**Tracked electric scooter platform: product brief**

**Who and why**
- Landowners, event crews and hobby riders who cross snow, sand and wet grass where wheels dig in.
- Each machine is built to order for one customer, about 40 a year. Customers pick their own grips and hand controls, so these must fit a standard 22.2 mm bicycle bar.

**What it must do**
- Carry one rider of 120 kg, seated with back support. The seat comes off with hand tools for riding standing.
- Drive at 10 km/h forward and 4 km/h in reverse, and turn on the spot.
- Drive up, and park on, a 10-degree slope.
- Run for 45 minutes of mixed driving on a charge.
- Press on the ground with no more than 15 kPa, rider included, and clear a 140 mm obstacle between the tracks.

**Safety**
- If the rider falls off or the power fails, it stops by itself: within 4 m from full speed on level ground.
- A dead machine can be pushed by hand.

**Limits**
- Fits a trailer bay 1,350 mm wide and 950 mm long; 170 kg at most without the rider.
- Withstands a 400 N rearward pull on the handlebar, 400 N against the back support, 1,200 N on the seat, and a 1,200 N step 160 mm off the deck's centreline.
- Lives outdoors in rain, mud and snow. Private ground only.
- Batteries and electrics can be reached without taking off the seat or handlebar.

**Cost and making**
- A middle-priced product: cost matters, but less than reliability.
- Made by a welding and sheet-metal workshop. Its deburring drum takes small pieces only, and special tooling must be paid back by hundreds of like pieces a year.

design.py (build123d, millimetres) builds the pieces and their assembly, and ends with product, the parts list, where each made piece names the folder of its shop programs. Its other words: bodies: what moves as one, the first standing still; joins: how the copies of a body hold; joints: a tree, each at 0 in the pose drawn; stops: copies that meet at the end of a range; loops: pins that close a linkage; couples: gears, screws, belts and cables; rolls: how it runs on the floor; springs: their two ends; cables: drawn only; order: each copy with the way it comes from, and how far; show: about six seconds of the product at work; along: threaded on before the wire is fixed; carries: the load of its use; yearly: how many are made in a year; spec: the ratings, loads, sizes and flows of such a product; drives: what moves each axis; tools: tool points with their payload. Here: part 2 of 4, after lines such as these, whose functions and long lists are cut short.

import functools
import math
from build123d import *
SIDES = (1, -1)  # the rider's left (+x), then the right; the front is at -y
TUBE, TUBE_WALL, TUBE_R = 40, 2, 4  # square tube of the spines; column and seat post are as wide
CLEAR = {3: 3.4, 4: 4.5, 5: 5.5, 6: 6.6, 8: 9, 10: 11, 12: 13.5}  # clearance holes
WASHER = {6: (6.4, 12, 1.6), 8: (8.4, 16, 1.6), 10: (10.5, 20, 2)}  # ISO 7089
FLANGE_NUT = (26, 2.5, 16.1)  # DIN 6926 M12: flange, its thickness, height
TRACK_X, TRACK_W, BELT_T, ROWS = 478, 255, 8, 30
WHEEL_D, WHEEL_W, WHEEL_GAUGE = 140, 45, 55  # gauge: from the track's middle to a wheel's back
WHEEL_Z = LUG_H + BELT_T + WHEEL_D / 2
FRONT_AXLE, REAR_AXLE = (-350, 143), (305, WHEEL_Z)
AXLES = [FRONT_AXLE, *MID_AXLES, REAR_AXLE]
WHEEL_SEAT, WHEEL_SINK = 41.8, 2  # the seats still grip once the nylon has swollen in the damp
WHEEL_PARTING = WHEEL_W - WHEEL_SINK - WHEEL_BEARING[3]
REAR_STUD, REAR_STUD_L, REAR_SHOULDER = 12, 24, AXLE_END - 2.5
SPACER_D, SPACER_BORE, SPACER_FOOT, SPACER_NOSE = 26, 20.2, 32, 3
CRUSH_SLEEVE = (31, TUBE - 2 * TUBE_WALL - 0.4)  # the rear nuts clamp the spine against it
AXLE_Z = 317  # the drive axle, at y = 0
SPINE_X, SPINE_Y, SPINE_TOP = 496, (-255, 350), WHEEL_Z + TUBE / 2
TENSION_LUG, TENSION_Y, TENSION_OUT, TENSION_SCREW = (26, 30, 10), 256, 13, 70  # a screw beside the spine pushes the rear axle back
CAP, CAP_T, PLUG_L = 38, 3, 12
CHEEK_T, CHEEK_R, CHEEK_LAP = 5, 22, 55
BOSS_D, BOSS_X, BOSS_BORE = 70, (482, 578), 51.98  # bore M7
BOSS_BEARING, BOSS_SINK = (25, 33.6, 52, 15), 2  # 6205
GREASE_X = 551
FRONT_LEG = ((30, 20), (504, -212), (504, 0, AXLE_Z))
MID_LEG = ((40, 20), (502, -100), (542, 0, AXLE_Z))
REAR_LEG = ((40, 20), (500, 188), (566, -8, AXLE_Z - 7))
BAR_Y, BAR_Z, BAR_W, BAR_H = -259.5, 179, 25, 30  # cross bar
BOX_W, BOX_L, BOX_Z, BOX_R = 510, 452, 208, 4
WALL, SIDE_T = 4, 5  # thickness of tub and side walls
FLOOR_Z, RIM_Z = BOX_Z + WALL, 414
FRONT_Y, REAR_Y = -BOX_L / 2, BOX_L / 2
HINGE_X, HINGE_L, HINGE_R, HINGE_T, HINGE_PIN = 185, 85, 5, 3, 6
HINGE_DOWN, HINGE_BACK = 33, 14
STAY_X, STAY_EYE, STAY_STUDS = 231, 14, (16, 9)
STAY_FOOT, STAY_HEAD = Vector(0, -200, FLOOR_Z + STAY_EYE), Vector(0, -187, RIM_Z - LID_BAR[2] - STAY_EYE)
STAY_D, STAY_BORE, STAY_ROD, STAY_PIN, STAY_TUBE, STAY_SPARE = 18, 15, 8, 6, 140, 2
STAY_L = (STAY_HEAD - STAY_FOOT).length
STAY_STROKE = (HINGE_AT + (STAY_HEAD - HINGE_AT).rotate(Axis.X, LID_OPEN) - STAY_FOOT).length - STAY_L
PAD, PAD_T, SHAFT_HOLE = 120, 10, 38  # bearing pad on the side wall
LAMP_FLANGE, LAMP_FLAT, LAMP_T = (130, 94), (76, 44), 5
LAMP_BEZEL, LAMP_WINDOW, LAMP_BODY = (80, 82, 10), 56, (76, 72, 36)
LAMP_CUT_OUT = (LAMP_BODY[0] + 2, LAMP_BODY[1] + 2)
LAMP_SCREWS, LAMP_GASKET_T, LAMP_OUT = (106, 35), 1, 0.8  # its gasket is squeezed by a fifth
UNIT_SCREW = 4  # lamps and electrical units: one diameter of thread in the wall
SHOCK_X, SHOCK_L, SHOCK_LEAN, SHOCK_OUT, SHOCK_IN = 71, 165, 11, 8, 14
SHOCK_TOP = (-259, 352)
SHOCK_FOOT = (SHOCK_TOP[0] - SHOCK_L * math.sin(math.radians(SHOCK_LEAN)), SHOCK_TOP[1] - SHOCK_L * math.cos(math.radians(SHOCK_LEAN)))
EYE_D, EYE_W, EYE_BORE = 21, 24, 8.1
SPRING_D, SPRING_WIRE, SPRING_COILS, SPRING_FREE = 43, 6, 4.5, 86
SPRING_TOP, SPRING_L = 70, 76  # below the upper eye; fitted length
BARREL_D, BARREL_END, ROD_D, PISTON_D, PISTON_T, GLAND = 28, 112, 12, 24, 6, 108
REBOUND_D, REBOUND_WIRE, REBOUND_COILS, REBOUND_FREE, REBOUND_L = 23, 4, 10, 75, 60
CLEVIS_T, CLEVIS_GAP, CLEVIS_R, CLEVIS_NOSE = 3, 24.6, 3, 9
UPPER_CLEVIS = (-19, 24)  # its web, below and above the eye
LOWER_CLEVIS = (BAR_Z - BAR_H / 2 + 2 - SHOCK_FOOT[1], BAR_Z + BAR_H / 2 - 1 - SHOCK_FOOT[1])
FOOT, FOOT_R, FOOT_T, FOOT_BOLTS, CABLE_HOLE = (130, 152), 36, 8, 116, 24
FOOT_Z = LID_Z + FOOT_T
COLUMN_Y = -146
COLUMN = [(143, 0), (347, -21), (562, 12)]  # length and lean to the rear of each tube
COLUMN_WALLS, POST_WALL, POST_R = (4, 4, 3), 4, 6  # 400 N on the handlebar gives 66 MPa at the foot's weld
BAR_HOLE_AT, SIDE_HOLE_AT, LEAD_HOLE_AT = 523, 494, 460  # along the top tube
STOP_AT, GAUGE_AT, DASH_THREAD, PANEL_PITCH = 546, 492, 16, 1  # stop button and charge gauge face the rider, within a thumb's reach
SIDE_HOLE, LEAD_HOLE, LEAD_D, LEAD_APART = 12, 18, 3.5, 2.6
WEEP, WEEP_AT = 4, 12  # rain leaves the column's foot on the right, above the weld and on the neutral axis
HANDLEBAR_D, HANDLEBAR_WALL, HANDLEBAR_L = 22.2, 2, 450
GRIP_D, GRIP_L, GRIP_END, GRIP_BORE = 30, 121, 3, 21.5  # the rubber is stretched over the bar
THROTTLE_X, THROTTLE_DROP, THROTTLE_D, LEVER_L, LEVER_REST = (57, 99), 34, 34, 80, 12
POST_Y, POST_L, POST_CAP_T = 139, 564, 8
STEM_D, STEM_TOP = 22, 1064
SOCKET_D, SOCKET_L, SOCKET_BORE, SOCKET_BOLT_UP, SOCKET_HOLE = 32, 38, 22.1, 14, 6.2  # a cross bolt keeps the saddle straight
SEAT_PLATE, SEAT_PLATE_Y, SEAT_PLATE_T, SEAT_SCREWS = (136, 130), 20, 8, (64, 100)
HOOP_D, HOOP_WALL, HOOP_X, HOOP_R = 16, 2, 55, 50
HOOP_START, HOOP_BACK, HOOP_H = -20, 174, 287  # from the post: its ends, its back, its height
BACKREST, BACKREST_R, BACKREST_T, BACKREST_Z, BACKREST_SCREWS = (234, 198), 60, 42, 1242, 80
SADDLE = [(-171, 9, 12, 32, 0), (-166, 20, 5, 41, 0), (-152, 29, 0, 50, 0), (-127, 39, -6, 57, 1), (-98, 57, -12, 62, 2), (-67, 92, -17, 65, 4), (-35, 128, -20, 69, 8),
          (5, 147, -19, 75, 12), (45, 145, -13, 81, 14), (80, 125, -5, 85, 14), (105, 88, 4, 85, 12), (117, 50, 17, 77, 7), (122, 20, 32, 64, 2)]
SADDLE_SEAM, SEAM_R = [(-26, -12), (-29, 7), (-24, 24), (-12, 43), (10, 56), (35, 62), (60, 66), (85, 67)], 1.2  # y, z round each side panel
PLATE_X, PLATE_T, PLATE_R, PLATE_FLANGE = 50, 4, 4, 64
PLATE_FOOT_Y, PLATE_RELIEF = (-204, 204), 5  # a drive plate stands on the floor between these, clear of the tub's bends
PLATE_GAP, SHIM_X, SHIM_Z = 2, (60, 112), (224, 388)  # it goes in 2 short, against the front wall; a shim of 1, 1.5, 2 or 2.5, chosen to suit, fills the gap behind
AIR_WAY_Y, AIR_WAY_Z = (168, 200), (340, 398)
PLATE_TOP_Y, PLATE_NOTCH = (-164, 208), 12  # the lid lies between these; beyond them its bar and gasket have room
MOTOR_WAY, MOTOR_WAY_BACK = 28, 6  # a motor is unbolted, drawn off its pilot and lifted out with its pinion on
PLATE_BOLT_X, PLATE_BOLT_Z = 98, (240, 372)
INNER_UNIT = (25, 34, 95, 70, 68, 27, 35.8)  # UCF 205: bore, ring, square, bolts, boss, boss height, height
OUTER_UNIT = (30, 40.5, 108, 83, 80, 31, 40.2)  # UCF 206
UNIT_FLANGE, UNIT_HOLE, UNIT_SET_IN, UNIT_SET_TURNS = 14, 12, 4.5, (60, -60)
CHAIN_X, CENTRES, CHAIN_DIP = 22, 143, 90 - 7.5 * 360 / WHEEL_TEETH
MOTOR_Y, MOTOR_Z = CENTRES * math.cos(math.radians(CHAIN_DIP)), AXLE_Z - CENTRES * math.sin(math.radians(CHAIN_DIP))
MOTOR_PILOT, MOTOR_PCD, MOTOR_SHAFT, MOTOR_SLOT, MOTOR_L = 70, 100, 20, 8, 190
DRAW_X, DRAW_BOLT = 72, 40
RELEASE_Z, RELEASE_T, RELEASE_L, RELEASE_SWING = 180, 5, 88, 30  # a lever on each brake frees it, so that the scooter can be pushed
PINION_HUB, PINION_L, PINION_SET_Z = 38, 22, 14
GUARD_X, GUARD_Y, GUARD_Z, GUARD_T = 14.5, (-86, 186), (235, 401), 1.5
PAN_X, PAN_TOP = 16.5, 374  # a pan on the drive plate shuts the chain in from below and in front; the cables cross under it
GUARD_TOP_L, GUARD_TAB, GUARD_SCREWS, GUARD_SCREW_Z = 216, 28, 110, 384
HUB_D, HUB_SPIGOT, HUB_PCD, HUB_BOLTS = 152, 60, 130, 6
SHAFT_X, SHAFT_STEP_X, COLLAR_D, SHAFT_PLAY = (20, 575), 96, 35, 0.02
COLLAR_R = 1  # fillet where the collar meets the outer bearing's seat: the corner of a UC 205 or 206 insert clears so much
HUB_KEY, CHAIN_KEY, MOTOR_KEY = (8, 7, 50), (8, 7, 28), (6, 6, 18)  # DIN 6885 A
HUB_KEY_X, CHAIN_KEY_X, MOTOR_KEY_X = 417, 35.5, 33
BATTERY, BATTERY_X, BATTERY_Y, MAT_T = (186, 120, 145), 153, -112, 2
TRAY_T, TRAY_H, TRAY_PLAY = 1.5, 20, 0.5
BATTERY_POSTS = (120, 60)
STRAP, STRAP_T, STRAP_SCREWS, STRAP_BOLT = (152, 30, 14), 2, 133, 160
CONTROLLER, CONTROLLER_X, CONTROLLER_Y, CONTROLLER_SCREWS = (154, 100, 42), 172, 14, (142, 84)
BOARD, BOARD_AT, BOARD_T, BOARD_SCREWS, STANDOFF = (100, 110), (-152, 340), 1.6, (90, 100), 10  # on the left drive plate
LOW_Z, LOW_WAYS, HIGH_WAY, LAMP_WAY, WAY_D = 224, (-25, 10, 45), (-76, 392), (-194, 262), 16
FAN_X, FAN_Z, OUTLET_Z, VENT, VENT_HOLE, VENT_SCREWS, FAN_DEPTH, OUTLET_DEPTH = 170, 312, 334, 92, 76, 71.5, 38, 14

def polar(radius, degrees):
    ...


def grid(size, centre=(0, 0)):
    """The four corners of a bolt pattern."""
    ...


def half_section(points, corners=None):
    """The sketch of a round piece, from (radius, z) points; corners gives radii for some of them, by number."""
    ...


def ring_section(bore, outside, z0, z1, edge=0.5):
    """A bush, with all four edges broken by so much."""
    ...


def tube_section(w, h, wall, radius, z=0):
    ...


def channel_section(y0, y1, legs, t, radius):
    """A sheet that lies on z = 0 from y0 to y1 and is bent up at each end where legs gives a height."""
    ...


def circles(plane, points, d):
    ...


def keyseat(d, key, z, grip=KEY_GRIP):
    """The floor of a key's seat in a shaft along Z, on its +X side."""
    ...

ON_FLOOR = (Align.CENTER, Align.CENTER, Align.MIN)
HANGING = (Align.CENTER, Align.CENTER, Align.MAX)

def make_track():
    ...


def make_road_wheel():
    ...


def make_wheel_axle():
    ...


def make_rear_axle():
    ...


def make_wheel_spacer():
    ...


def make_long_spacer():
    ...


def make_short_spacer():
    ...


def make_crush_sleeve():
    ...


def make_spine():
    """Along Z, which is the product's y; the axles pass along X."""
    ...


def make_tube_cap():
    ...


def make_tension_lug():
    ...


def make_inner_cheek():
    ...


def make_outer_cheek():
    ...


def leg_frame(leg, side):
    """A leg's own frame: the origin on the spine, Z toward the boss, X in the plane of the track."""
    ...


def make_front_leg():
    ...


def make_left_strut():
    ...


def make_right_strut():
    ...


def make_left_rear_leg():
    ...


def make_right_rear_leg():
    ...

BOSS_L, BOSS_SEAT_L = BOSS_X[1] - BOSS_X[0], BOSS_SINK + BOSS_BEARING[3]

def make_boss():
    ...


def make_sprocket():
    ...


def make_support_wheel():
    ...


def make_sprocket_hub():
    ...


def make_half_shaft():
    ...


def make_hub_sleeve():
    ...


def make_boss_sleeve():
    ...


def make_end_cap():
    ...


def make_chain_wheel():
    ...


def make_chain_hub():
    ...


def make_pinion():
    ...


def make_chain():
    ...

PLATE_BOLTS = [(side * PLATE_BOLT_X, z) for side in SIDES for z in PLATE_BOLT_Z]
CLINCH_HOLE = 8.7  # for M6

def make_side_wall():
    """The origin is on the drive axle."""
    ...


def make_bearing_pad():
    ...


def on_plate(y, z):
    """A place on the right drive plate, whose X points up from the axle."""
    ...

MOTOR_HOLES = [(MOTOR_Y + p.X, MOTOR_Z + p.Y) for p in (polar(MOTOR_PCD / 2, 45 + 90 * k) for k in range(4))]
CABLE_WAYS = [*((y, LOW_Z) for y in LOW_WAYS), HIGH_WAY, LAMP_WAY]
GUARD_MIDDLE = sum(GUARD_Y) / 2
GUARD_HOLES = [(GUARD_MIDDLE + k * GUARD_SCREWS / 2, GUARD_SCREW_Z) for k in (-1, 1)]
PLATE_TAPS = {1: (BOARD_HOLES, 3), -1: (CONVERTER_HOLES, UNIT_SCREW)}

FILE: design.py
def make_drive_plate(side):
    inside = BOX_L / 2 - WALL
    with BuildPart() as part:
        extrude(channel_section(-inside, inside - PLATE_GAP, (PLATE_FLANGE, PLATE_FLANGE), PLATE_T, PLATE_R).moved(Pos(FLOOR_Z - AXLE_Z, 0)), amount=RIM_Z - FLOOR_Z, dir=(1, 0, 0))
        with BuildSketch():
            Circle(SHAFT_HOLE / 2)
            with Locations(*grid((INNER_UNIT[3],) * 2)):
                Circle(CLEAR[10] / 2)
            with Locations(on_plate(MOTOR_Y, MOTOR_Z)):  # the motor slides to tension the chain
                SlotCenterToCenter(MOTOR_SLOT, MOTOR_PILOT + 0.4, rotation=90)
            with Locations(on_plate(MOTOR_Y + MOTOR_WAY_BACK, RIM_Z)):
                Rectangle(2 * (RIM_Z - MOTOR_Z), MOTOR_WAY)
            with Locations(*(on_plate(*p) for p in MOTOR_HOLES)):
                SlotCenterToCenter(MOTOR_SLOT, CLEAR[8], rotation=90)
            with Locations(on_plate(AIR_WAY_Y[0], AIR_WAY_Z[0])):
                RectangleRounded(AIR_WAY_Z[1] - AIR_WAY_Z[0], AIR_WAY_Y[1] - AIR_WAY_Y[0], 6, align=Align.MIN)
            with Locations(*(on_plate(*p) for p in CABLE_WAYS)):
                Circle(WAY_D / 2)
            with Locations(*(on_plate(*p) for p in GUARD_HOLES)):
                Circle(CLEAR[6] / 2)
            with Locations(*(on_plate(*p) for p in PLATE_TAPS[side][0])):
                Circle(PLATE_TAPS[side][1] / 2)
        extrude(amount=PLATE_T, mode=Mode.SUBTRACT)
        extrude(circles(Plane.XZ, [(z - AXLE_Z, PLATE_BOLT_X - PLATE_X) for z in PLATE_BOLT_Z], CLEAR[8]), amount=BOX_L, both=True, mode=Mode.SUBTRACT)
        extrude(circles(Plane.XZ, [(MOTOR_Z - AXLE_Z, DRAW_X - PLATE_X)], CLEAR[8]), amount=-BOX_L, mode=Mode.SUBTRACT)
        for ends, z, deep in ((PLATE_TOP_Y, RIM_Z, PLATE_NOTCH), (PLATE_FOOT_Y, FLOOR_Z, PLATE_RELIEF)):
            for y, end in zip(ends, (Align.MAX, Align.MIN)):
                with Locations(on_plate(y, z)):
                    Box(2 * deep, inside, PLATE_FLANGE, align=(Align.CENTER, end, Align.MIN), mode=Mode.SUBTRACT)
        if side > 0:
            mirror(about=Plane.YZ, mode=Mode.REPLACE)
    return part.part


def make_left_drive_plate():
    return make_drive_plate(1)


def make_right_drive_plate():
    return make_drive_plate(-1)


def make_plate_shim():
    """X is the product's x, Y its z."""
    with BuildPart() as part:
        with BuildSketch():
            with Locations((SHIM_X[0], SHIM_Z[0])):
                RectangleRounded(SHIM_X[1] - SHIM_X[0], SHIM_Z[1] - SHIM_Z[0], 5, align=Align.MIN)
        extrude(amount=PLATE_GAP)
        with Locations((DRAW_X, MOTOR_Z), *((PLATE_BOLT_X, z) for z in PLATE_BOLT_Z)):
            Hole(CLEAR[8] / 2)
    return part.part


PAN_L, PAN_W = GUARD_Y[1] - GUARD_Y[0], PLATE_X - PAN_X


def make_chain_pan():
    """Its floor lies on z = 0; Y runs forward, to the wall in front of the chain wheel."""
    with BuildPart() as part:
        extrude(channel_section(0, PAN_L, (0, PAN_TOP - GUARD_Z[0]), GUARD_T, GUARD_T), amount=PAN_W / 2, both=True)
    return part.part


GUARD_NUTS = [(y - GUARD_MIDDLE, GUARD_Z[1] - z) for y, z in GUARD_HOLES]


def make_chain_guard():
    """It lies on its top; Y runs from the tall face, which keeps leads and fingers off the chain, to the tab on the drive plate."""
    wide, high, half, top, root = PLATE_X - GUARD_X, GUARD_Z[1] - GUARD_Z[0], (GUARD_Y[1] - GUARD_Y[0]) / 2, GUARD_TOP_L / 2, GUARD_TAB + 2
    with BuildPart() as part:
        extrude(channel_section(0, wide, (high, GUARD_TAB), GUARD_T, GUARD_T), amount=half, both=True)
        with BuildSketch(Plane.XZ) as sketch:
            side = [(top, 0), (top, root), (half, root + 8), (half, high)]
            Polygon(*side, *((-x, z) for x, z in reversed(side)), align=None)
            fillet([v for v in sketch.vertices() if v.Y > root + 1], 12)
        extrude(amount=wide, both=True, mode=Mode.INTERSECT)
        extrude(circles(Plane.XZ.offset(-wide), GUARD_NUTS, CLINCH_HOLE), amount=GUARD_T, mode=Mode.SUBTRACT)
    return part.part


CLEVIS_W = CLEVIS_GAP + 2 * CLEVIS_T
UPPER_REACH, LOWER_REACH = FRONT_Y - SHOCK_TOP[0], BAR_Y - BAR_W / 2 - SHOCK_FOOT[0]


def make_clevis(web, reach):
    """Its web lies on z = 0; the eye is at z = reach, and X points up."""
    root = CLEVIS_T + CLEVIS_R + 1
    with BuildPart() as part:
        extrude(channel_section(-CLEVIS_W / 2, CLEVIS_W / 2, (reach + TUBE, reach + TUBE), CLEVIS_T, CLEVIS_R), amount=TUBE, both=True)
        with BuildSketch(Plane.XZ):
            with BuildLine():
                tips = []
                for x, turn in zip(web, (-1, 1)):
                    way = Vector(x, root - reach)
                    tips.append(Vector(0, reach) + way.normalized().rotate(Axis.Z, turn * math.degrees(math.acos(CLEVIS_NOSE / way.length))) * CLEVIS_NOSE)
                Polyline(tips[0], (web[0], root), (web[0], 0), (web[1], 0), (web[1], root), tips[1])
                ThreePointArc(tips[1], (0, reach + CLEVIS_NOSE), tips[0])
            make_face()
            with Locations((0, reach)):
                Circle(4.2, mode=Mode.SUBTRACT)
        extrude(amount=CLEVIS_W, both=True, mode=Mode.INTERSECT)
    return part.part


def make_upper_clevis():
    return make_clevis(UPPER_CLEVIS, UPPER_REACH)


def make_lower_clevis():
    return make_clevis(LOWER_CLEVIS, LOWER_REACH)


TRAY = [size + 2 * (TRAY_PLAY + TRAY_T) for size in BATTERY[:2]]


def make_battery_tray():
    """Four low flanges, open at the corners."""
    with BuildPart() as part:
        for turn, (long, wide) in ((0, TRAY), (90, TRAY[::-1])):
            extrude(channel_section(-wide / 2, wide / 2, (TRAY_H, TRAY_H), TRAY_T, TRAY_T).rotate(Axis.Z, turn), amount=long / 2 - 6, both=True)
    return part.part


def make_battery_mat():
    with BuildPart() as part:
        with BuildSketch():
            RectangleRounded(BATTERY[0] - 3, BATTERY[1] - 3, 6)
        extrude(amount=MAT_T)
    return part.part


def make_battery_strap():
    length, width, high = STRAP
    with BuildPart() as part:
        extrude(channel_section(-width / 2, width / 2, (high, high), STRAP_T, STRAP_T), amount=length / 2, both=True)
        with GridLocations(STRAP_SCREWS, 0, 2, 1):
            Hole(CLEAR[6] / 2)
    return part.part


def make_control_board():
    with BuildPart() as part:
        with BuildSketch():
            Rectangle(*BOARD)
        extrude(amount=BOARD_T)
        with Locations(*grid(BOARD_SCREWS)):
            Hole(1.6)
    return part.part


# ---------------------------------------------------------------- column and seat
def make_foot_plate():
    with BuildPart() as part:
        with BuildSketch():
            RectangleRounded(*FOOT, FOOT_R)
        extrude(amount=FOOT_T)
        Hole(CABLE_HOLE / 2)
        with GridLocations(0, FOOT_BOLTS, 1, 2):
            Hole(CLEAR[10] / 2)
    return part.part


def column_frames():
    """The frame at the start of each column tube: Z along it, X to the rear."""
    frames, start = [], Vector(0, COLUMN_Y, FOOT_Z)
    for length, lean in COLUMN:
        way = Vector(0, math.sin(math.radians(lean)), math.cos(math.radians(lean)))
        frames.append(Plane(start, x_dir=(0, way.Z, -way.Y), z_dir=way))
        start += way * length
    return frames


def column_mitres(k):
    """The saw's angle at the start and the end of tube k."""
    leans = [COLUMN[0][1], *(lean for _, lean in COLUMN), COLUMN[-1][1]]
    return (leans[k + 1] - leans[k]) / 2, (leans[k + 1] - leans[k + 2]) / 2


def mitre_plane(z, degrees):
    return Plane((0, 0, z), z_dir=(-math.sin(math.radians(degrees)), 0, math.cos(math.radians(degrees))))


def make_column_tube(k):
    length, (start, end) = COLUMN[k][0], column_mitres(k)
    with BuildPart() as part:
        extrude(tube_section(TUBE, TUBE, COLUMN_WALLS[k], POST_R, -TUBE), amount=length + 2 * TUBE)
        split(bisect_by=mitre_plane(0, start))
        split(bisect_by=mitre_plane(length, end), keep=Keep.BOTTOM)
        if k == 0:
            extrude(circles(Plane.XZ, [(0, WEEP_AT)], WEEP), amount=-TUBE, mode=Mode.SUBTRACT)
        if k == len(COLUMN) - 1:
            for z, d in ((BAR_HOLE_AT, HANDLEBAR_D + 0.2), (SIDE_HOLE_AT, SIDE_HOLE)):
                extrude(circles(Plane.XZ, [(0, z)], d), amount=TUBE, both=True, mode=Mode.SUBTRACT)
            extrude(circles(Plane.YZ, [(0, LEAD_HOLE_AT)], LEAD_HOLE), amount=TUBE, mode=Mode.SUBTRACT)  # for the leads
            extrude(circles(Plane.YZ, [(0, STOP_AT), (0, GAUGE_AT)], DASH_THREAD), amount=TUBE, mode=Mode.SUBTRACT)
    return part.part


def make_column_foot():
    return make_column_tube(0)


def make_column_knee():
    return make_column_tube(1)


def make_column_top():
    return make_column_tube(2)


def make_handlebar():
    with BuildPart() as part:
        Cylinder(HANDLEBAR_D / 2, HANDLEBAR_L)
        Hole(HANDLEBAR_D / 2 - HANDLEBAR_WALL)
    return part.part


def make_seat_post():
    with BuildPart() as part:
        extrude(tube_section(TUBE, TUBE, POST_WALL, POST_R), amount=POST_L)
    return part.part


STEM_FOOT, SOCKET_BOLT_Z = FOOT_Z + POST_L - 10, STEM_TOP - SOCKET_L + SOCKET_BOLT_UP


def make_seat_stem():
    length = STEM_TOP - STEM_FOOT
    with BuildPart() as part:
        revolve(half_section([(0, 0), (STEM_D / 2, 0), (STEM_D / 2, length - 1), (STEM_D / 2 - 1, length), (0, length)]), Axis.Z)
        extrude(circles(Plane.YZ, [(0, SOCKET_BOLT_Z - STEM_FOOT)], SOCKET_HOLE), amount=STEM_D, both=True, mode=Mode.SUBTRACT)
    return part.part


def make_seat_socket():
    with BuildPart() as part:
        revolve(half_section(ring_section(SOCKET_BORE, SOCKET_D, 0, SOCKET_L, 0.3)), Axis.Z)
        extrude(circles(Plane.YZ, [(0, SOCKET_BOLT_UP)], SOCKET_HOLE), amount=SOCKET_D, both=True, mode=Mode.SUBTRACT)
    return part.part


SEAT_HOLES = grid(SEAT_SCREWS, (0, SEAT_PLATE_Y))


def make_seat_plate():
    with BuildPart() as part:
        with BuildSketch():
            with Locations((0, SEAT_PLATE_Y)):
                RectangleRounded(*SEAT_PLATE, 16)
        extrude(amount=SEAT_PLATE_T)
        with Locations(*SEAT_HOLES):
            Hole(CLEAR[6] / 2)
    return part.part


HOOP_Z = STEM_TOP - HOOP_D / 2
BACKREST_HOLES = grid((2 * HOOP_X, BACKREST_SCREWS), (0, BACKREST_Z - 10))


def make_backrest_hoop():
    knee, bow = HOOP_BACK - HOOP_R, HOOP_H - HOOP_X
    with BuildPart() as part:
        with BuildLine() as path:
            for x in (HOOP_X, -HOOP_X):
                Line((x, HOOP_START, 0), (x, knee, 0))
                TangentArc((x, knee, 0), (x, HOOP_BACK, HOOP_R), tangent=(0, 1, 0))
                Line((x, HOOP_BACK, HOOP_R), (x, HOOP_BACK, bow))
            ThreePointArc((HOOP_X, HOOP_BACK, bow), (0, HOOP_BACK, HOOP_H), (-HOOP_X, HOOP_BACK, bow))
        with BuildSketch(Plane((HOOP_X, HOOP_START, 0), z_dir=(0, 1, 0))):
            Circle(HOOP_D / 2)
            Circle(HOOP_D / 2 - HOOP_WALL, mode=Mode.SUBTRACT)
        sweep(path=path.wire())
        extrude(circles(Plane.XZ.offset(-HOOP_BACK), [(x, z - HOOP_Z) for x, z in BACKREST_HOLES], CLEAR[5]), amount=HOOP_D, both=True, mode=Mode.SUBTRACT)
    return part.part


# ---------------------------------------------------------------- bought units
def saddle_section(y, half, low, top, channel):
    high = top - low
    side = [(0.55 * half, low), (0.93 * half, low + 0.07 * high), (half, low + 0.42 * high), (0.93 * half, top - 0.18 * high), (0.62 * half, top), (0.27 * half, top - 0.45 * channel)]
    points = [(0, low), *side, (0, top - channel), *((-x, z) for x, z in reversed(side))]
    return Face(Wire([Edge.make_spline([Vector(x, y, z) for x, z in points], periodic=True, parameters=list(range(len(points) + 1)))]))


INSERT_DEPTH = 14


def make_saddle():
    with BuildPart() as part:
        cover = loft([saddle_section(*row) for row in SADDLE])
        for side in SIDES:  # seams of the side panels
            with BuildLine():
                seam = Spline(*(cover.find_intersection_points(Axis((side * BOX_W, y, z), (-side, 0, 0)))[0][0] for y, z in SADDLE_SEAM))
            with BuildSketch(Plane(seam @ 0, z_dir=seam % 0)):
                Circle(SEAM_R)
            sweep(mode=Mode.SUBTRACT)
        with Locations((0, SEAT_PLATE_Y + TUBE / 2)):  # the flat of its pan
            Box(SEAT_PLATE[0] + 4, SEAT_PLATE[1] + TUBE + 4, TUBE, align=HANGING, mode=Mode.SUBTRACT)
        with BuildSketch(Plane.XY.offset(4)):  # vent
            with Locations((0, -16)):
                Ellipse(9, 30)
        extrude(amount=100, taper=-3, mode=Mode.SUBTRACT)
        extrude(circles(Plane.XY, SEAT_HOLES, 6), amount=INSERT_DEPTH, mode=Mode.SUBTRACT)
    return part.part


BACKREST_INSERTS = [(x, z - BACKREST_Z) for x, z in BACKREST_HOLES]


def make_backrest():
    """Its back lies on z = 0, and Y is up."""
    shell, dish, rib = 10, 380, 13
    with BuildPart() as part:
        with BuildSketch(Plane.XY.offset(shell)):
            RectangleRounded(*BACKREST, BACKREST_R)
        extrude(amount=BACKREST_T - shell)
        fillet(part.edges().group_by(Axis.Z)[-1], 22)
        fillet(part.edges().group_by(Axis.Z)[0], 3)
        with BuildSketch():
            RectangleRounded(BACKREST[0] - 2, BACKREST[1] - 2, BACKREST_R - 1)
        extrude(amount=shell)
        fillet(part.edges().group_by(Axis.Z)[0], 7)
        extrude(circles(Plane.XZ, [(0, BACKREST_T - 7 + dish)], 2 * dish), amount=BACKREST[1], both=True, mode=Mode.SUBTRACT)
        extrude(circles(Plane.XZ, [(side * rib, BACKREST_T - 2) for side in SIDES], 18), amount=BACKREST[1], both=True, mode=Mode.SUBTRACT)
        extrude(circles(Plane.XY, BACKREST_INSERTS, 5), amount=INSERT_DEPTH, mode=Mode.SUBTRACT)
    return part.part


def make_grip():
    bore, r = GRIP_BORE / 2, GRIP_D / 2
    rings = [p for z in (9, 30, 38, 57) for p in ((r, z - 1), (r - 0.8, z), (r, z + 1))]
    with BuildPart() as part:
        revolve(half_section([(bore, 0), (r - 2, 0), (r, 2), *rings, (r, GRIP_L - 28), (r - 1.8, GRIP_L - 2), (r - 3.5, GRIP_L), (2.5, GRIP_L), (2.5, GRIP_L - GRIP_END), (bore, GRIP_L - GRIP_END)]), Axis.Z)
    return part.part


LEVER_T, LEVER_W, LEVER_HUB, LEVER_PIN, EAR_Y, EAR_H = 7, 8, 20, 8, -17, 13


def lever_arm(turn, length, grow=0):
    with BuildSketch(Plane.XY.offset(-THROTTLE_DROP).rotated((0, 0, turn))) as sketch:
        Circle(LEVER_HUB / 2 + grow)
        Rectangle(LEVER_W, length, align=(Align.CENTER, Align.MIN))
    return sketch.sketch


def make_throttle():
    """The bar runs along X through the origin; the lever swings in a slot of the drum below it."""
    with BuildPart() as part:
        with BuildSketch(Plane.YZ):
            Circle(15)
            with Locations((0, -18)):
                Rectangle(18, 16)
            with Locations((EAR_Y + 1, 0)):
                RectangleRounded(12, EAR_H, 2)
            Circle(HANDLEBAR_D / 2, mode=Mode.SUBTRACT)
            with Locations((EAR_Y, 0)):
                Rectangle(14, 1.5, mode=Mode.SUBTRACT)
        extrude(amount=6.5, both=True)
        with Locations((0, EAR_Y, 0)):
            Cylinder(CLEAR[3] / 2, EAR_H, align=ON_FLOOR, mode=Mode.SUBTRACT)
            Cylinder(1.5, EAR_H, align=HANGING, mode=Mode.SUBTRACT)
        with Locations((0, 0, -THROTTLE_DROP)):
            drum = Cylinder(THROTTLE_D / 2, 20, mode=Mode.PRIVATE)
        add(drum.fillet(4, drum.edges().filter_by(GeomType.CIRCLE)))
        for turn in (-LEVER_REST, 0, LEVER_REST):
            extrude(lever_arm(turn, THROTTLE_D, 0.3), amount=LEVER_T / 2 + 0.2, both=True, mode=Mode.SUBTRACT)
        with Locations((0, 0, -THROTTLE_DROP)):
            Cylinder(LEVER_PIN / 2, LEVER_T + 2)
    return part.part


def make_throttle_lever():
    with BuildPart() as part:
        extrude(lever_arm(0, LEVER_L - 25), amount=LEVER_T / 2, both=True)
        with BuildSketch(Plane.YZ):  # thumb paddle
            with Locations((LEVER_L - 18, -THROTTLE_DROP - 1)):
                RectangleRounded(36, 23, 8)
        extrude(amount=LEVER_W / 2 - 1, both=True)
        Hole(LEVER_PIN / 2 + 0.1)
    return part.part


def shock_eye(z):
    with BuildSketch(Plane.YZ) as sketch:
        with Locations((0, z)):
            Circle(EYE_D / 2)
    return sketch.sketch


def make_shock_body():
    """The upper eye is at the origin, along X; the barrel hangs along -Z."""
    barrel, collar, head = BARREL_D / 2, SPRING_D / 2 + 0.5, GLAND - REBOUND_L - PISTON_T - SHOCK_IN - 2
    with BuildPart() as part:
        revolve(half_section([(r, -z) for r, z in ((0, 0), (8, 0), (8, 17), (barrel - 1, 22), (barrel, 23), (barrel, SPRING_TOP - 14), (collar - 2, SPRING_TOP - 14), (collar, SPRING_TOP - 12),
                              (collar, SPRING_TOP), (barrel, SPRING_TOP), (barrel, BARREL_END), (ROD_D / 2 + 0.03, BARREL_END), (ROD_D / 2 + 0.03, GLAND), (PISTON_D / 2 + 0.03, GLAND),
                              (PISTON_D / 2 + 0.03, head), (0, head))]), Axis.Z)
        with BuildSketch(Plane.XY.offset(14 - SPRING_TOP)):  # notches of the preload collar
            with PolarLocations(collar, 8):
                Circle(2.5)
        extrude(amount=-9, mode=Mode.SUBTRACT)
        extrude(shock_eye(0), amount=EYE_W / 2, both=True)
        extrude(circles(Plane.YZ, [(0, 0)], EYE_BORE), amount=EYE_W, both=True, mode=Mode.SUBTRACT)
    return part.part


def make_shock_rod():
    """A sleeve under the piston guides the rebound spring and ends the outward stroke; a shoulder ends the inward one."""
    rod, seat, bump, foot = ROD_D / 2, SPRING_D / 2 + 0.5, BARREL_END + SHOCK_IN, SPRING_TOP + SPRING_L
    piston, sleeve, stop = GLAND - REBOUND_L, REBOUND_D / 2 - REBOUND_WIRE - 0.3, GLAND - SHOCK_OUT
    with BuildPart() as part:
        revolve(half_section([(r, -z) for r, z in ((0, piston - PISTON_T), (PISTON_D / 2, piston - PISTON_T), (PISTON_D / 2, piston), (sleeve, piston), (sleeve, stop), (rod, stop), (rod, bump),
                              (BARREL_D / 2 - 1, bump), (BARREL_D / 2, foot), (seat, foot), (seat, foot + 3), (8, foot + 6), (8, SHOCK_L), (0, SHOCK_L))]), Axis.Z)
        extrude(shock_eye(-SHOCK_L), amount=EYE_W / 2, both=True)
        extrude(circles(Plane.YZ, [(0, -SHOCK_L)], EYE_BORE), amount=EYE_W, both=True, mode=Mode.SUBTRACT)
    return part.part


def make_coil(outside, wire, coils, length):
    with BuildPart() as part:
        with BuildLine():
            coil = Helix((length - 2) / (coils + 0.5), length - 2, (outside - wire) / 2, center=(0, 0, 1))
        with BuildSketch(Plane(coil @ 0, z_dir=coil % 0)):
            Circle(wire / 2)
        sweep(is_frenet=True)
        Box(2 * outside, 2 * outside, length, align=ON_FLOOR, mode=Mode.INTERSECT)  # ground ends
    return part.part


def make_shock_spring():
    return make_coil(SPRING_D, SPRING_WIRE, SPRING_COILS, SPRING_L)


def make_rebound_spring():
    return make_coil(REBOUND_D, REBOUND_WIRE, REBOUND_COILS, REBOUND_L)


STAY_GLAND, STAY_PISTON = STAY_TUBE - 8, 10
STAY_BOTTOM = STAY_GLAND - STAY_STROKE - STAY_PISTON


def stay_eye(z):
    with BuildSketch(Plane.YZ) as sketch:
        with Locations((0, z)):
            Circle(STAY_PIN + 1)
            Circle(STAY_PIN / 2 + 0.05, mode=Mode.SUBTRACT)
    return sketch.sketch


def make_stay_tube():
    """The lower eye is at the origin, along X."""
    r, bore, rod, floor = STAY_D / 2, STAY_BORE / 2 + 0.03, STAY_ROD / 2, STAY_BOTTOM - STAY_SPARE
    with BuildPart() as part:
        revolve(half_section([(0, 5), (rod - 0.5, 5), (rod - 0.5, 12), (r, 15), (r, STAY_TUBE), (rod + 0.03, STAY_TUBE), (rod + 0.03, STAY_GLAND), (bore, STAY_GLAND), (bore, floor), (0, floor)]), Axis.Z)
        extrude(stay_eye(0), amount=rod, both=True)
    return part.part


def make_stay_rod():
    rod, piston, top = STAY_ROD / 2, STAY_BORE / 2, STAY_BOTTOM + STAY_PISTON
    with BuildPart() as part:
        revolve(half_section([(0, STAY_BOTTOM), (piston, STAY_BOTTOM), (piston, top), (rod, top), (rod, STAY_L - 12), (rod - 0.5, STAY_L - 11), (rod - 0.5, STAY_L - 5), (0, STAY_L - 5)]), Axis.Z)
        extrude(stay_eye(STAY_L), amount=rod, both=True)
    return part.part


def make_stay_fork(stud):
    """A fork with its pin, on an M8 stud."""
    with BuildPart() as part:
        Cylinder(STAY_D / 2, STAY_EYE + STAY_PIN, align=ON_FLOOR)
        with Locations((0, 0, STAY_EYE - STAY_PIN - 2)):
            Box(STAY_ROD + 0.4, STAY_D, STAY_D, align=ON_FLOOR, mode=Mode.SUBTRACT)
        extrude(circles(Plane.YZ, [(0, STAY_EYE)], STAY_PIN), amount=STAY_ROD / 2 + 1, both=True)
        revolve(shank(8, stud), Axis.Z)
    return part.part


LENS_Z = (3, 8)


def lamp_outline():
    (w, h), (flat_w, flat_h) = LAMP_FLANGE, LAMP_FLAT
    with BuildSketch() as sketch:
        Polygon(*((k * x / 2, k * y / 2) for k in SIDES for x, y in ((w, -flat_h), (w, flat_h), (flat_w, h), (-flat_w, h))), align=None)
        fillet(sketch.vertices(), 5)
    return sketch.sketch


def make_lamp_gasket():
    with BuildPart() as part:
        with BuildSketch():
            add(lamp_outline())
            RectangleRounded(*LAMP_CUT_OUT, 6, mode=Mode.SUBTRACT)
        extrude(amount=LAMP_GASKET_T)
        with Locations(*grid(LAMP_SCREWS)):
            Hole(CLEAR[UNIT_SCREW] / 2)
    return part.part


def make_lamp():
    bezel_w, bezel_h, high = LAMP_BEZEL
    with BuildPart() as part:
        extrude(lamp_outline(), amount=LAMP_T)
        chamfer(part.edges().group_by(Axis.Z)[-1], 1.5)
        with BuildSketch():
            RectangleRounded(bezel_w, bezel_h, 6)
        extrude(amount=high)
        chamfer(part.edges().group_by(Axis.Z)[-1], 1.5)
        with BuildSketch():
            RectangleRounded(*LAMP_BODY[:2], 6)
        extrude(amount=-LAMP_BODY[2])
        with Locations((0, 0, -LAMP_BODY[2])), GridLocations(10, 0, 6, 1):  # cooling fins
            Box(5, LAMP_BODY[1], 14, align=ON_FLOOR, mode=Mode.SUBTRACT)
        with BuildSketch(Plane.XY.offset(LENS_Z[0])):
            RectangleRounded(LAMP_WINDOW, LAMP_WINDOW, 3)
        extrude(amount=high, mode=Mode.SUBTRACT)
        with Locations((0, 0, high)), GridLocations(LAMP_WINDOW + 11, 29, 2, 3):  # bezel screws
            Cylinder(2.5, 1.2, align=ON_FLOOR)
        with Locations(*grid(LAMP_SCREWS)):
            Hole(CLEAR[UNIT_SCREW] / 2)
    return part.part


def make_lamp_lens():
    with BuildPart() as part:
        with BuildSketch(Plane.XY.offset(LENS_Z[0])):
            RectangleRounded(LAMP_WINDOW, LAMP_WINDOW, 3)
        extrude(amount=LENS_Z[1] - LENS_Z[0])
        with Locations((0, 0, LENS_Z[1])), GridLocations(LAMP_WINDOW / 3 - 0.5, LAMP_WINDOW / 3 - 0.5, 3, 3):
            Cone(3, 8.5, 3.5, align=HANGING, mode=Mode.SUBTRACT)
    return part.part


def make_hinge_leaf():
    """The half on the front wall; the pin runs along Z, X points to the rear and Y up."""
    with BuildPart() as part:
        with BuildSketch():
            Circle(HINGE_R)
            with Locations((HINGE_R, 0)):
                Rectangle(HINGE_T, HINGE_DOWN, align=Align.MAX)
        extrude(amount=HINGE_L / 2, both=True)
        with Locations((0, -HINGE_R - 0.3)):
            Box(3 * HINGE_R, 3 * HINGE_R, HINGE_L / 3, align=(Align.CENTER, Align.MIN, Align.CENTER), mode=Mode.SUBTRACT)
        Hole(HINGE_PIN / 2 - 0.01)
    return part.part


def make_hinge_flap():
    """The half on the lid."""
    with BuildPart() as part:
        with BuildSketch():
            Circle(HINGE_R)
            Rectangle(HINGE_BACK, HINGE_T, align=(Align.MIN, Align.MAX))
            Circle(HINGE_PIN / 2 + 0.05, mode=Mode.SUBTRACT)
        extrude(amount=HINGE_L / 6 - 0.2, both=True)
        with Locations((HINGE_R + 0.3, 0)):
            Box(HINGE_BACK - HINGE_R - 0.3, HINGE_T, HINGE_L, align=(Align.MIN, Align.MAX, Align.CENTER))
    return part.part


def make_hinge_pin():
    with BuildPart() as part:
        Cylinder(HINGE_PIN / 2, HINGE_L)
        chamfer(part.edges().filter_by(GeomType.CIRCLE), 0.4)
    return part.part

def make_bearing_housing(unit):
    _, ring, square, bolts, boss, boss_high, _ = unit
    with BuildPart() as part:
        with BuildSketch():
            RectangleRounded(square, square, 12)
        extrude(amount=UNIT_FLANGE)
        Cylinder(boss / 2, boss_high, align=ON_FLOOR)
        chamfer(part.edges().group_by(Axis.Z)[-1], 4)
        Hole(ring / 2 + 0.03)
        Cylinder(ring / 2 + 5, 3, align=ON_FLOOR, mode=Mode.SUBTRACT)
        with Locations(*grid((bolts, bolts))):
            Hole(UNIT_HOLE / 2)
    return part.part


def make_bearing_insert(unit):
    bore, ring, *_, high = unit
    with BuildPart() as part:
        revolve(half_section(ring_section(bore, ring, 2, high, COLLAR_R)), Axis.Z)
        for turn in UNIT_SET_TURNS:
            extrude(circles(Plane.YZ.rotated((0, 0, turn)), [(0, high - UNIT_SET_IN)], 6), amount=ring, mode=Mode.SUBTRACT)
    return part.part


MOTOR_TAP, MOTOR_COLLAR, MOTOR_GLAND, BRAKE_GLAND = 18, 25, (68, 64), (45, 166)  # glands: radius, z
MOTOR_TAPS = [polar(MOTOR_PCD / 2, 45 + 90 * k) for k in range(4)]
MOTOR_FACE, MOTOR_R = PLATE_X + PLATE_T, 62
DRAW_TAP, RELEASE_HUB = 22, 14


def release_arm(turn, length, grow=0):
    with BuildSketch(Plane.XY.offset(RELEASE_Z + RELEASE_T / 2).rotated((0, 0, turn))) as sketch:
        Circle(RELEASE_HUB + 8 + grow)
        Rectangle(length, RELEASE_HUB, align=(Align.MIN, Align.CENTER))
    return sketch.sketch


def make_gear_motor():
    """From its face at z = 0: planetary gearhead, finned motor, brake. X points up; its flange has a foot thread on either side."""
    r = MOTOR_R
    with BuildPart() as part:
        revolve(half_section([(MOTOR_COLLAR / 2 + 0.03, -3), (MOTOR_PILOT / 2 - 1, -3), (MOTOR_PILOT / 2, -2), (MOTOR_PILOT / 2, 0), (r, 0), (r, 28), (r - 5, 30), (r - 5, 52), (r, 54), (r, 150), (r - 5, 156),
                              (45, 156), (45, MOTOR_L - 3), (42, MOTOR_L), (0, MOTOR_L), (0, 40), (MOTOR_COLLAR / 2 + 0.03, 40)]), Axis.Z)
        with BuildSketch(Plane.XY.offset(72)):
            with PolarLocations(r, 24, 7.5):
                Rectangle(12, 7)
        extrude(amount=72, mode=Mode.SUBTRACT)
        extrude(circles(Plane.YZ, [(0, MOTOR_GLAND[1])], 16), amount=MOTOR_GLAND[0])
        extrude(circles(Plane.XY, MOTOR_TAPS, 8), amount=MOTOR_TAP, mode=Mode.SUBTRACT)
        for way in SIDES:
            extrude(circles(Plane.XZ.offset(way * r), [(0, DRAW_X - MOTOR_FACE)], 8), amount=-way * DRAW_TAP, mode=Mode.SUBTRACT)
        for turn in (-RELEASE_SWING / 2, 0, RELEASE_SWING / 2):
            extrude(release_arm(turn, r, 0.3), amount=RELEASE_T / 2 + 0.2, both=True, mode=Mode.SUBTRACT)
        with Locations((0, 0, RELEASE_Z + RELEASE_T / 2)):
            Cylinder(RELEASE_HUB, RELEASE_T + 2)
    return part.part


def make_release_lever():
    """Its cam ring lifts the brake's armature, and stays there in a detent."""
    with BuildPart() as part:
        extrude(release_arm(0, RELEASE_L), amount=RELEASE_T / 2, both=True)
        with Locations((RELEASE_L, 0, RELEASE_Z + RELEASE_T)):
            Cylinder(9, 22, align=HANGING)
        Hole(RELEASE_HUB + 0.05)
    return part.part


def make_motor_shaft():
    tip, shoulder = SHAFT_X[0] - MOTOR_FACE, CHAIN_X + PINION_L - MOTOR_FACE
    with BuildPart() as part:
        revolve(half_section([(0, tip), (MOTOR_SHAFT / 2 - 1, tip), (MOTOR_SHAFT / 2, tip + 1), (MOTOR_SHAFT / 2, shoulder), (MOTOR_COLLAR / 2, shoulder), (MOTOR_COLLAR / 2, 39.9), (0, 39.9)]), Axis.Z)
        extrude(keyseat(MOTOR_SHAFT, MOTOR_KEY, MOTOR_KEY_X - MOTOR_FACE), amount=MOTOR_KEY[1], mode=Mode.SUBTRACT)
    return part.part


POST_H = 8  # terminal studs
BATTERY_TERMINALS = [(k * BATTERY_POSTS[0] / 2, BATTERY_POSTS[1] / 2) for k in (-1, 1)]


def make_battery():
    with BuildPart() as part:
        with BuildSketch():
            RectangleRounded(*BATTERY[:2], 6)
        extrude(amount=BATTERY[2])
        chamfer(part.edges().group_by(Axis.Z)[-1], 2)
        extrude(circles(Plane.XY.offset(BATTERY[2]), BATTERY_TERMINALS, 14), amount=POST_H)
    return part.part


FLANGE_T = 4  # feet of the electrical units
CONTROLLER_CASE, MOTOR_PLUG = CONTROLLER[0] - 30, (CONTROLLER_X - MOTOR_FACE - MOTOR_GLAND[1], 18)


def make_controller():
    with BuildPart() as part:
        with BuildSketch():
            RectangleRounded(*CONTROLLER[:2], 4)
        extrude(amount=FLANGE_T)
        Box(CONTROLLER_CASE, *CONTROLLER[1:], align=ON_FLOOR)
        with Locations((0, 0, CONTROLLER[2])), GridLocations(9, 0, 7, 1):
            Box(5, CONTROLLER[1], 8, align=HANGING, mode=Mode.SUBTRACT)
        extrude(circles(Plane.YZ, [(y - CONTROLLER_Y, LOW_Z - FLOOR_Z) for y in LOW_WAYS], 12), amount=CONTROLLER_CASE / 2 + 4, both=True)  # terminals and plugs
        extrude(circles(Plane.XY.offset(CONTROLLER[2]), [(side * MOTOR_PLUG[0], MOTOR_PLUG[1]) for side in SIDES], 14), amount=4)  # for a motor at either end
        with Locations(*grid(CONTROLLER_SCREWS)):
            Hole(CLEAR[UNIT_SCREW] / 2)
    return part.part


def make_footed_unit(size, screws, posts):
    """A small case with two feet along X, and terminal studs on top."""
    with BuildPart() as part:
        with BuildSketch():
            RectangleRounded(screws + 14, 20, 5)
        extrude(amount=FLANGE_T)
        with BuildSketch():
            RectangleRounded(*size[:2], 8)
        extrude(amount=size[2])
        if posts:
            extrude(circles(Plane.XY.offset(size[2]), posts, 11), amount=POST_H)
        with GridLocations(screws, 0, 2, 1):
            Hole(CLEAR[UNIT_SCREW] / 2)
    return part.part


CONTACTOR, CONTACTOR_POSTS = (50, 46, 50), [(-13, 0), (13, 0)]
FUSE, FUSE_POSTS = (56, 26, 20), [(-16, 0), (16, 0)]
CONVERTER = (70, 70, 28)


def make_panel_unit(thread, head, depth):
    """A switch or socket whose bezel lies on z = 0; head gives (radius, z) of what stands out."""
    with BuildPart() as part:
        revolve(half_section([(0, -depth), (thread / 2 - 2, -depth), (thread / 2 - 2, -14), (thread / 2, -14), (thread / 2, 0), *head, (0, head[-1][1])]), Axis.Z)
    return part.part


PANEL_UNITS = {"stop": (DASH_THREAD, [(11, 0), (11, 4), (7, 4), (7, 8), (11, 8), (11, 12), (7, 15)], 18), "gauge": (DASH_THREAD, [(10, 0), (10, 2), (9, 3)], 15),
               "key": (19, [(12, 0), (12, 3), (9, 6)], 30), "socket": (20, [(14, 0), (14, 12), (12, 14)], 26)}


def make_vent(depth, fan=False):
    """A cover whose louvres shed rain, with Y up."""
    face, blade = 5, 9
    with BuildPart() as part:
        with BuildSketch():
            RectangleRounded(VENT, VENT, 8)
        extrude(amount=depth)
        Cylinder(VENT_HOLE / 2, depth - face, align=ON_FLOOR, mode=Mode.SUBTRACT)
        for y in range(-3 * blade, 4 * blade, blade):
            with Locations(Pos(0, y, depth - face / 2) * Rot(35, 0, 0)):
                Box(2 * math.sqrt((VENT_HOLE / 2 - 1) ** 2 - (abs(y) + 5) ** 2), 5, 2 * face + 2, mode=Mode.SUBTRACT)
        if fan:
            Cylinder(15, 22, align=ON_FLOOR)
            with Locations((0, 0, 11)), PolarLocations(VENT_HOLE / 4 + 7, 5):
                Box(VENT_HOLE / 2 - 10, 1.5, 20, rotation=(40, 0, 0))
        with Locations((0, 0, depth)), GridLocations(VENT_SCREWS, VENT_SCREWS, 2, 2):
            CounterBoreHole(CLEAR[UNIT_SCREW] / 2, 5, depth - FLANGE_T)
    return part.part


def make_grommet(hole, wall):
    """Its inner lip is a cone, and is pushed through the hole."""
    r = hole / 2
    with BuildPart() as part:
        revolve(half_section([(r - 2, -2), (r - 0.5, -2), (r + 1.2, -0.3), (r + 1.2, 0), (r, 0), (r, wall), (r + 2.5, wall), (r + 2.5, wall + 2), (r - 2, wall + 2)]), Axis.Z)
    return part.part


# ---------------------------------------------------------------- standard parts
HEX = {6: (10, 4, 5.2, 7), 8: (13, 5.3, 6.8, 9.2), 10: (16, 6.4, 8.4, 11.4), 12: (18, 7.5, 10.8, 14.4)}  # across flats, head, nut, lock nut
BUTTON = {4: (7.6, 2.2), 5: (9.5, 2.75), 6: (10.5, 3.3)}
SOCKET = {3: (5.5, 2.5), 4: (7, 3), 6: (10, 5), 8: (13, 6), 10: (16, 8)}


def shank(d, length):
    return half_section([(0, 0), (d / 2, 0), (d / 2, 0.6 - length), (d / 2 - 0.6, -length), (0, -length)])


def hexagon(flats, z=0):
    with BuildSketch(Plane.XY.offset(z)) as sketch:
        RegularPolygon(flats / 2, 6, major_radius=False)
    return sketch.sketch


@functools.cache
def make_hex_bolt(d, length):
    flats, high = HEX[d][:2]
    with BuildPart() as part:
        extrude(hexagon(flats), amount=high)
        revolve(half_section([(0, 0), (flats, 0), (flats, high - flats * 0.29), (flats / 2, high), (0, high)]), Axis.Z, mode=Mode.INTERSECT)
        revolve(shank(d, length), Axis.Z)
    return part.part


@functools.cache
def make_cap_screw(d, length):
    head, key = SOCKET[d]
    with BuildPart() as part:
        Cylinder(head / 2, d, align=ON_FLOOR)
        chamfer(part.edges().group_by(Axis.Z)[-1], d / 12)
        extrude(hexagon(key, d), amount=-0.55 * d, mode=Mode.SUBTRACT)
        revolve(shank(d, length), Axis.Z)
    return part.part


@functools.cache
def make_button_screw(d, length):
    head, high = BUTTON[d]
    with BuildPart() as part:
        revolve(half_section([(0, 0), (head / 2, 0), (head / 2, 0.2 * high), (0.42 * head, 0.6 * high), (0.25 * head, high), (0, high)]), Axis.Z)
        extrude(hexagon(0.6 * d, high), amount=-0.6 * high, mode=Mode.SUBTRACT)
        revolve(shank(d, length), Axis.Z)
    return part.part


def make_set_screw(d, length):
    with BuildPart() as part:
        revolve(shank(d, length), Axis.Z)
        extrude(hexagon(d / 2), amount=-0.4 * length, mode=Mode.SUBTRACT)
    return part.part


@functools.cache
def make_nut(d, flats, high, collar=0):
    with BuildPart() as part:
        extrude(hexagon(flats), amount=high)
        if collar:
            Cylinder(0.46 * flats, collar, align=ON_FLOOR)
        Hole(d / 2)
    return part.part


def make_lock_nut(d):
    return make_nut(d, HEX[d][0], *HEX[d][2:])


@functools.cache
def make_flange_nut():
    flange, thick, high = FLANGE_NUT
    with BuildPart() as part:
        add(make_nut(REAR_STUD, HEX[REAR_STUD][0], high - 4, high))
        revolve(half_section([(REAR_STUD / 2, 0), (flange / 2, 0), (flange / 2, thick), (REAR_STUD / 2, 2 * thick)]), Axis.Z)
    return part.part


@functools.cache
def make_ring(bore, outside, high):
    with BuildPart() as part:
        Cylinder(outside / 2, high, align=ON_FLOOR)
        Hole(bore / 2)
    return part.part


def make_inner_ring(bearing):
    return make_ring(bearing[0], bearing[1], bearing[3])


@functools.cache
def make_outer_ring(bearing):
    _, inner, outside, high = bearing
    a, b = inner / 2 + 0.05, outside / 2
    with BuildPart() as part:
        revolve(half_section([(a, 0.3), (b - 2.5, 0.3), (b - 2.5, 0), (b, 0), (b, high), (b - 2.5, high), (b - 2.5, high - 0.3), (a, high - 0.3)]), Axis.Z)
    return part.part


@functools.cache
def make_circlip(sizes):
    inside, outside, t = sizes
    with BuildPart() as part:
        with BuildSketch():
            Circle(outside / 2)
            Circle(inside / 2, mode=Mode.SUBTRACT)
            Rectangle(outside, outside / 4, align=(Align.MIN, Align.CENTER), mode=Mode.SUBTRACT)
            with Locations(*(polar((inside + outside) / 4, 26 * k) for k in SIDES)):
                Circle((outside - inside) / 8, mode=Mode.SUBTRACT)
        extrude(amount=t)
    return part.part


def make_hoop_plug():
    """Three thin fins fold back in the tube."""
    head, bore = HOOP_D / 2 - 0.2, HOOP_D / 2 - HOOP_WALL
    core, hollow = bore - 1, bore - 2.2
    fins = [p for z in (-10, -7, -4) for p in ((core, z - 1), (bore + 0.25, z - 0.4), (bore + 0.25, z), (core, z))]
    with BuildPart() as part:
        revolve(half_section([(0, 1.5), (head - 1, 1.5), (head, 0.5), (head, 0), (core, 0), *fins[::-1], (core, -PLUG_L), (hollow, -PLUG_L), (hollow, 0), (0, 0)]), Axis.Z)
    return part.part


def make_clinch_nut():
    with BuildPart() as part:
        revolve(half_section([(3, -0.9), (CLINCH_HOLE / 2, -0.9), (CLINCH_HOLE / 2, 0), (5.5, 0), (5.5, 4), (3, 4)]), Axis.Z)
    return part.part


def make_pillar():
    with BuildPart() as part:
        extrude(hexagon(5.5), amount=STANDOFF)
        revolve(shank(3, 6), Axis.Z)
        with Locations((0, 0, STANDOFF)):
            Hole(1.5, 7)
    return part.part


def make_key(d, key):
    with BuildPart() as part:
        extrude(keyseat(d, key, 0, 0), amount=key[1])
    return part.part


# ---------------------------------------------------------------- places
def facing(origin, z, x=None):
    return Plane(origin, x_dir=x, z_dir=z).location


def outward(side, x, y=0, z=AXLE_Z, way=1):
    """The piece's Z points away from the middle (toward it, if way is -1) and its X up."""
    return facing((side * x, y, z), (side * way, 0, 0), (0, 0, 1))


def upright(side, x0, x1, y=0, z=0):
    """A flat piece that stands between x0 and x1, with X to the rear and Y up."""
    return facing((min(side * x0, side * x1), y, z), (1, 0, 0), (0, 1, 0))


def on_front(x, z, out=0):
    return facing((x, FRONT_Y - out, z), (0, -1, 0), (1, 0, 0))


def on_rear(x, z, out=0):
    return facing((x, REAR_Y + out, z), (0, 1, 0), (1, 0, 0))


def on_column(at, out=0):
    """On the back of the column's top tube."""
    return TOP_TUBE.location * facing((TUBE / 2 + out, 0, at), (1, 0, 0))


def radial(top):
    """A screw that points at a shaft's axis from its +X side."""
    return facing((top, 0, 0), (1, 0, 0))


def at_motor(side, x):
    """On the motor's axis, with X along the chain's line of centres."""
    return facing((side * x, MOTOR_Y, MOTOR_Z), (side, 0, 0), (0, MOTOR_Y, MOTOR_Z - AXLE_Z))


FLIP = Rot(180, 0, 0)
WHEELS = [(side, k, way) for side in SIDES for k in range(len(AXLES)) for way in (1, -1)]
WHEEL_PLACES = [outward(side, TRACK_X + way * WHEEL_GAUGE, *AXLES[k], way) for side, k, way in WHEELS]
BOLTED_WHEELS = [at for at, (_, k, _) in zip(WHEEL_PLACES, WHEELS) if AXLES[k] != REAR_AXLE]
REAR_WHEELS = [at for at, (_, k, _) in zip(WHEEL_PLACES, WHEELS) if AXLES[k] == REAR_AXLE]
WHEEL_FACE = WHEEL_W - WHEEL_SINK
WHEEL_SEATS = [at * Pos(0, 0, z) for at in WHEEL_PLACES for z in (WHEEL_SINK, WHEEL_PARTING)]
BOSS_SEATS = [outward(side, x) for side in SIDES for x in (BOSS_X[0] + BOSS_SINK, BOSS_X[1] - BOSS_SEAT_L)]
HUB_HOLES = [outward(side, 0) * Pos(polar(HUB_PCD / 2, k * 360 / HUB_BOLTS)) for side in SIDES for k in range(HUB_BOLTS)]
INSERT_SCREWS = [outward(side, x + unit[6] - UNIT_SET_IN) * Rot(0, 0, turn) * radial((unit[0] - SHAFT_PLAY) / 2 + 6)
                 for side in SIDES for x, unit in ((MOTOR_FACE, INNER_UNIT), (BOX_W / 2 + PAD_T, OUTER_UNIT)) for turn in UNIT_SET_TURNS]
SPINE_IN, SPINE_OUT = SPINE_X - TUBE / 2, SPINE_X + TUBE / 2
TENSION_X, TENSION_HEAD = SPINE_IN - TENSION_OUT, REAR_AXLE[0] - SPACER_FOOT / 2 - TENSION_SCREW
PAD_X = BOX_W / 2 + PAD_T
SHOCK_WAY = Vector(0, SHOCK_TOP[0] - SHOCK_FOOT[0], SHOCK_TOP[1] - SHOCK_FOOT[1]).normalized()
SHOCKS = [facing((side * SHOCK_X, *SHOCK_TOP), SHOCK_WAY, (1, 0, 0)) for side in SIDES]
SHOCK_PINS = [outward(side, SHOCK_X, *eye) for side in SIDES for eye in (SHOCK_TOP, SHOCK_FOOT)]
TOP_TUBE = column_frames()[-1]
BAR_AT = TOP_TUBE.from_local_coords((0, 0, BAR_HOLE_AT))
THROTTLES = [(side, x) for side in SIDES for x in THROTTLE_X]
BATTERY_TOP = FLOOR_Z + TRAY_T + MAT_T + BATTERY[2]
BOARD_X = PLATE_X - STANDOFF
BOARD_PLACE = outward(1, BOARD_X, *BOARD_AT, -1)
SEAT_Z = STEM_TOP + SEAT_PLATE_T
WALL_BOLTS = [(wall(x, z), WALL + gap + PLATE_T) for side in SIDES for wall, gap in ((on_front, 0), (on_rear, PLATE_GAP)) for x, z in PLATE_BOLTS if x * side > 0]  # place, grip
MOTORS = {side: outward(side, MOTOR_FACE, MOTOR_Y, MOTOR_Z) for side in SIDES}
STAY_WAY = (STAY_HEAD - STAY_FOOT).normalized()
STAYS = [facing(STAY_FOOT + (side * STAY_X, 0, 0), STAY_WAY, (1, 0, 0)) for side in SIDES]
WELD_NUT = (8, 14, 6.5)  # DIN 929
W8, W10 = WASHER[8][2], WASHER[10][2]

if __name__ == "__main__":
    track, road_wheel, wheel_spacer, wheel_axle, rear_axle = make_track(), make_road_wheel(), make_wheel_spacer(), make_wheel_axle(), make_rear_axle()
    long_spacer, short_spacer, spine, tube_cap = make_long_spacer(), make_short_spacer(), make_spine(), make_tube_cap()
    crush_sleeve, tension_lug = make_crush_sleeve(), make_tension_lug()
    inner_cheek, outer_cheek, front_leg, boss = make_inner_cheek(), make_outer_cheek(), make_front_leg(), make_boss()
    sprocket, support_wheel, sprocket_hub, half_shaft = make_sprocket(), make_support_wheel(), make_sprocket_hub(), make_half_shaft()
    hub_sleeve, boss_sleeve, end_cap = make_hub_sleeve(), make_boss_sleeve(), make_end_cap()
    chain_wheel, chain_hub, pinion, chain, chain_guard = make_chain_wheel(), make_chain_hub(), make_pinion(), make_chain(), make_chain_guard()
    side_wall, bearing_pad, upper_clevis, lower_clevis, foot_plate = make_side_wall(), make_bearing_pad(), make_upper_clevis(), make_lower_clevis(), make_foot_plate()
    battery, battery_tray, battery_mat, battery_strap, controller = make_battery(), make_battery_tray(), make_battery_mat(), make_battery_strap(), make_controller()
    gear_motor, motor_shaft, set_screw, grommet = make_gear_motor(), make_motor_shaft(), make_set_screw(6, 6), make_grommet(WAY_D, PLATE_T)
    inner_housing, inner_insert, outer_housing, outer_insert = (make(unit) for unit in (INNER_UNIT, OUTER_UNIT) for make in (make_bearing_housing, make_bearing_insert))
    hub_key, chain_key, motor_key = make_key(OUTER_UNIT[0], HUB_KEY), make_key(INNER_UNIT[0], CHAIN_KEY), make_key(MOTOR_SHAFT, MOTOR_KEY)
    shock_body, shock_rod, shock_spring, lamp, lamp_lens = make_shock_body(), make_shock_rod(), make_shock_spring(), make_lamp(), make_lamp_lens()
    hinge_leaf, hinge_flap, grip, throttle, throttle_lever = make_hinge_leaf(), make_hinge_flap(), make_grip(), make_throttle(), make_throttle_lever()
    chain_pan, plate_shim, release_lever, rebound_spring, fan = make_chain_pan(), make_plate_shim(), make_release_lever(), make_rebound_spring(), make_vent(FAN_DEPTH, fan=True)
    stay_tube, stay_rod, stay_foot, stay_head = make_stay_tube(), make_stay_rod(), *map(make_stay_fork, STAY_STUDS)
    clinch_nut, pillar, washer_8, washer_10 = make_clinch_nut(), make_pillar(), make_ring(*WASHER[8]), make_ring(*WASHER[10])

    assembly = Compound(children=[
        *[upright(s, TRACK_X, TRACK_X) * track for s in SIDES],  # Track
        *[facing((s * SPINE_X, 0, WHEEL_Z), (0, 1, 0), (1, 0, 0)) * spine for s in SIDES],  # Spine
        *[facing((s * SPINE_X, SPINE_Y[0], WHEEL_Z), (0, -1, 0), (1, 0, 0)) * tube_cap for s in SIDES],  # Tube cap
        *[upright(s, SPINE_IN - CHEEK_T, SPINE_IN) * inner_cheek for s in SIDES],  # Inner cheek
        *[upright(s, SPINE_OUT, SPINE_OUT + CHEEK_T) * outer_cheek for s in SIDES],  # Outer cheek
        *[leg_frame(FRONT_LEG, s).location * front_leg for s in SIDES],  # Front leg
        leg_frame(MID_LEG, 1).location * make_left_strut(),  # Left strut-1
        leg_frame(MID_LEG, -1).location * make_right_strut(),  # Right strut-1
        leg_frame(REAR_LEG, 1).location * make_left_rear_leg(),  # Left rear leg-1
        leg_frame(REAR_LEG, -1).location * make_right_rear_leg(),  # Right rear leg-1
        *[outward(s, BOSS_X[0]) * boss for s in SIDES],  # Boss
        *[Pos(s * GREASE_X, 0, AXLE_Z + BOSS_D / 2) * make_hex_bolt(8, 10) for s in SIDES],  # Grease plug
        *[outward(s, TRACK_X, *p) * wheel_axle for s in SIDES for p in AXLES[:-1]],  # Wheel axle
        *[outward(s, TRACK_X, *REAR_AXLE) * rear_axle for s in SIDES],  # Rear axle
        *[outward(s, SPINE_IN, *REAR_AXLE, -1) * long_spacer for s in SIDES],  # Long spacer
        *[outward(s, SPINE_OUT, *REAR_AXLE) * short_spacer for s in SIDES],  # Short spacer
        *[outward(s, SPINE_X - CRUSH_SLEEVE[1] / 2, *REAR_AXLE) * crush_sleeve for s in SIDES],  # Crush sleeve
        *[facing((s * SPINE_IN, TENSION_Y, WHEEL_Z), (0, 1, 0), (-s, 0, 0)) * tension_lug for s in SIDES],  # Tension lug
        *[facing((s * TENSION_X, TENSION_HEAD, WHEEL_Z), (0, -1, 0), (0, 0, 1)) * make_hex_bolt(10, TENSION_SCREW) for s in SIDES],  # Tension screw
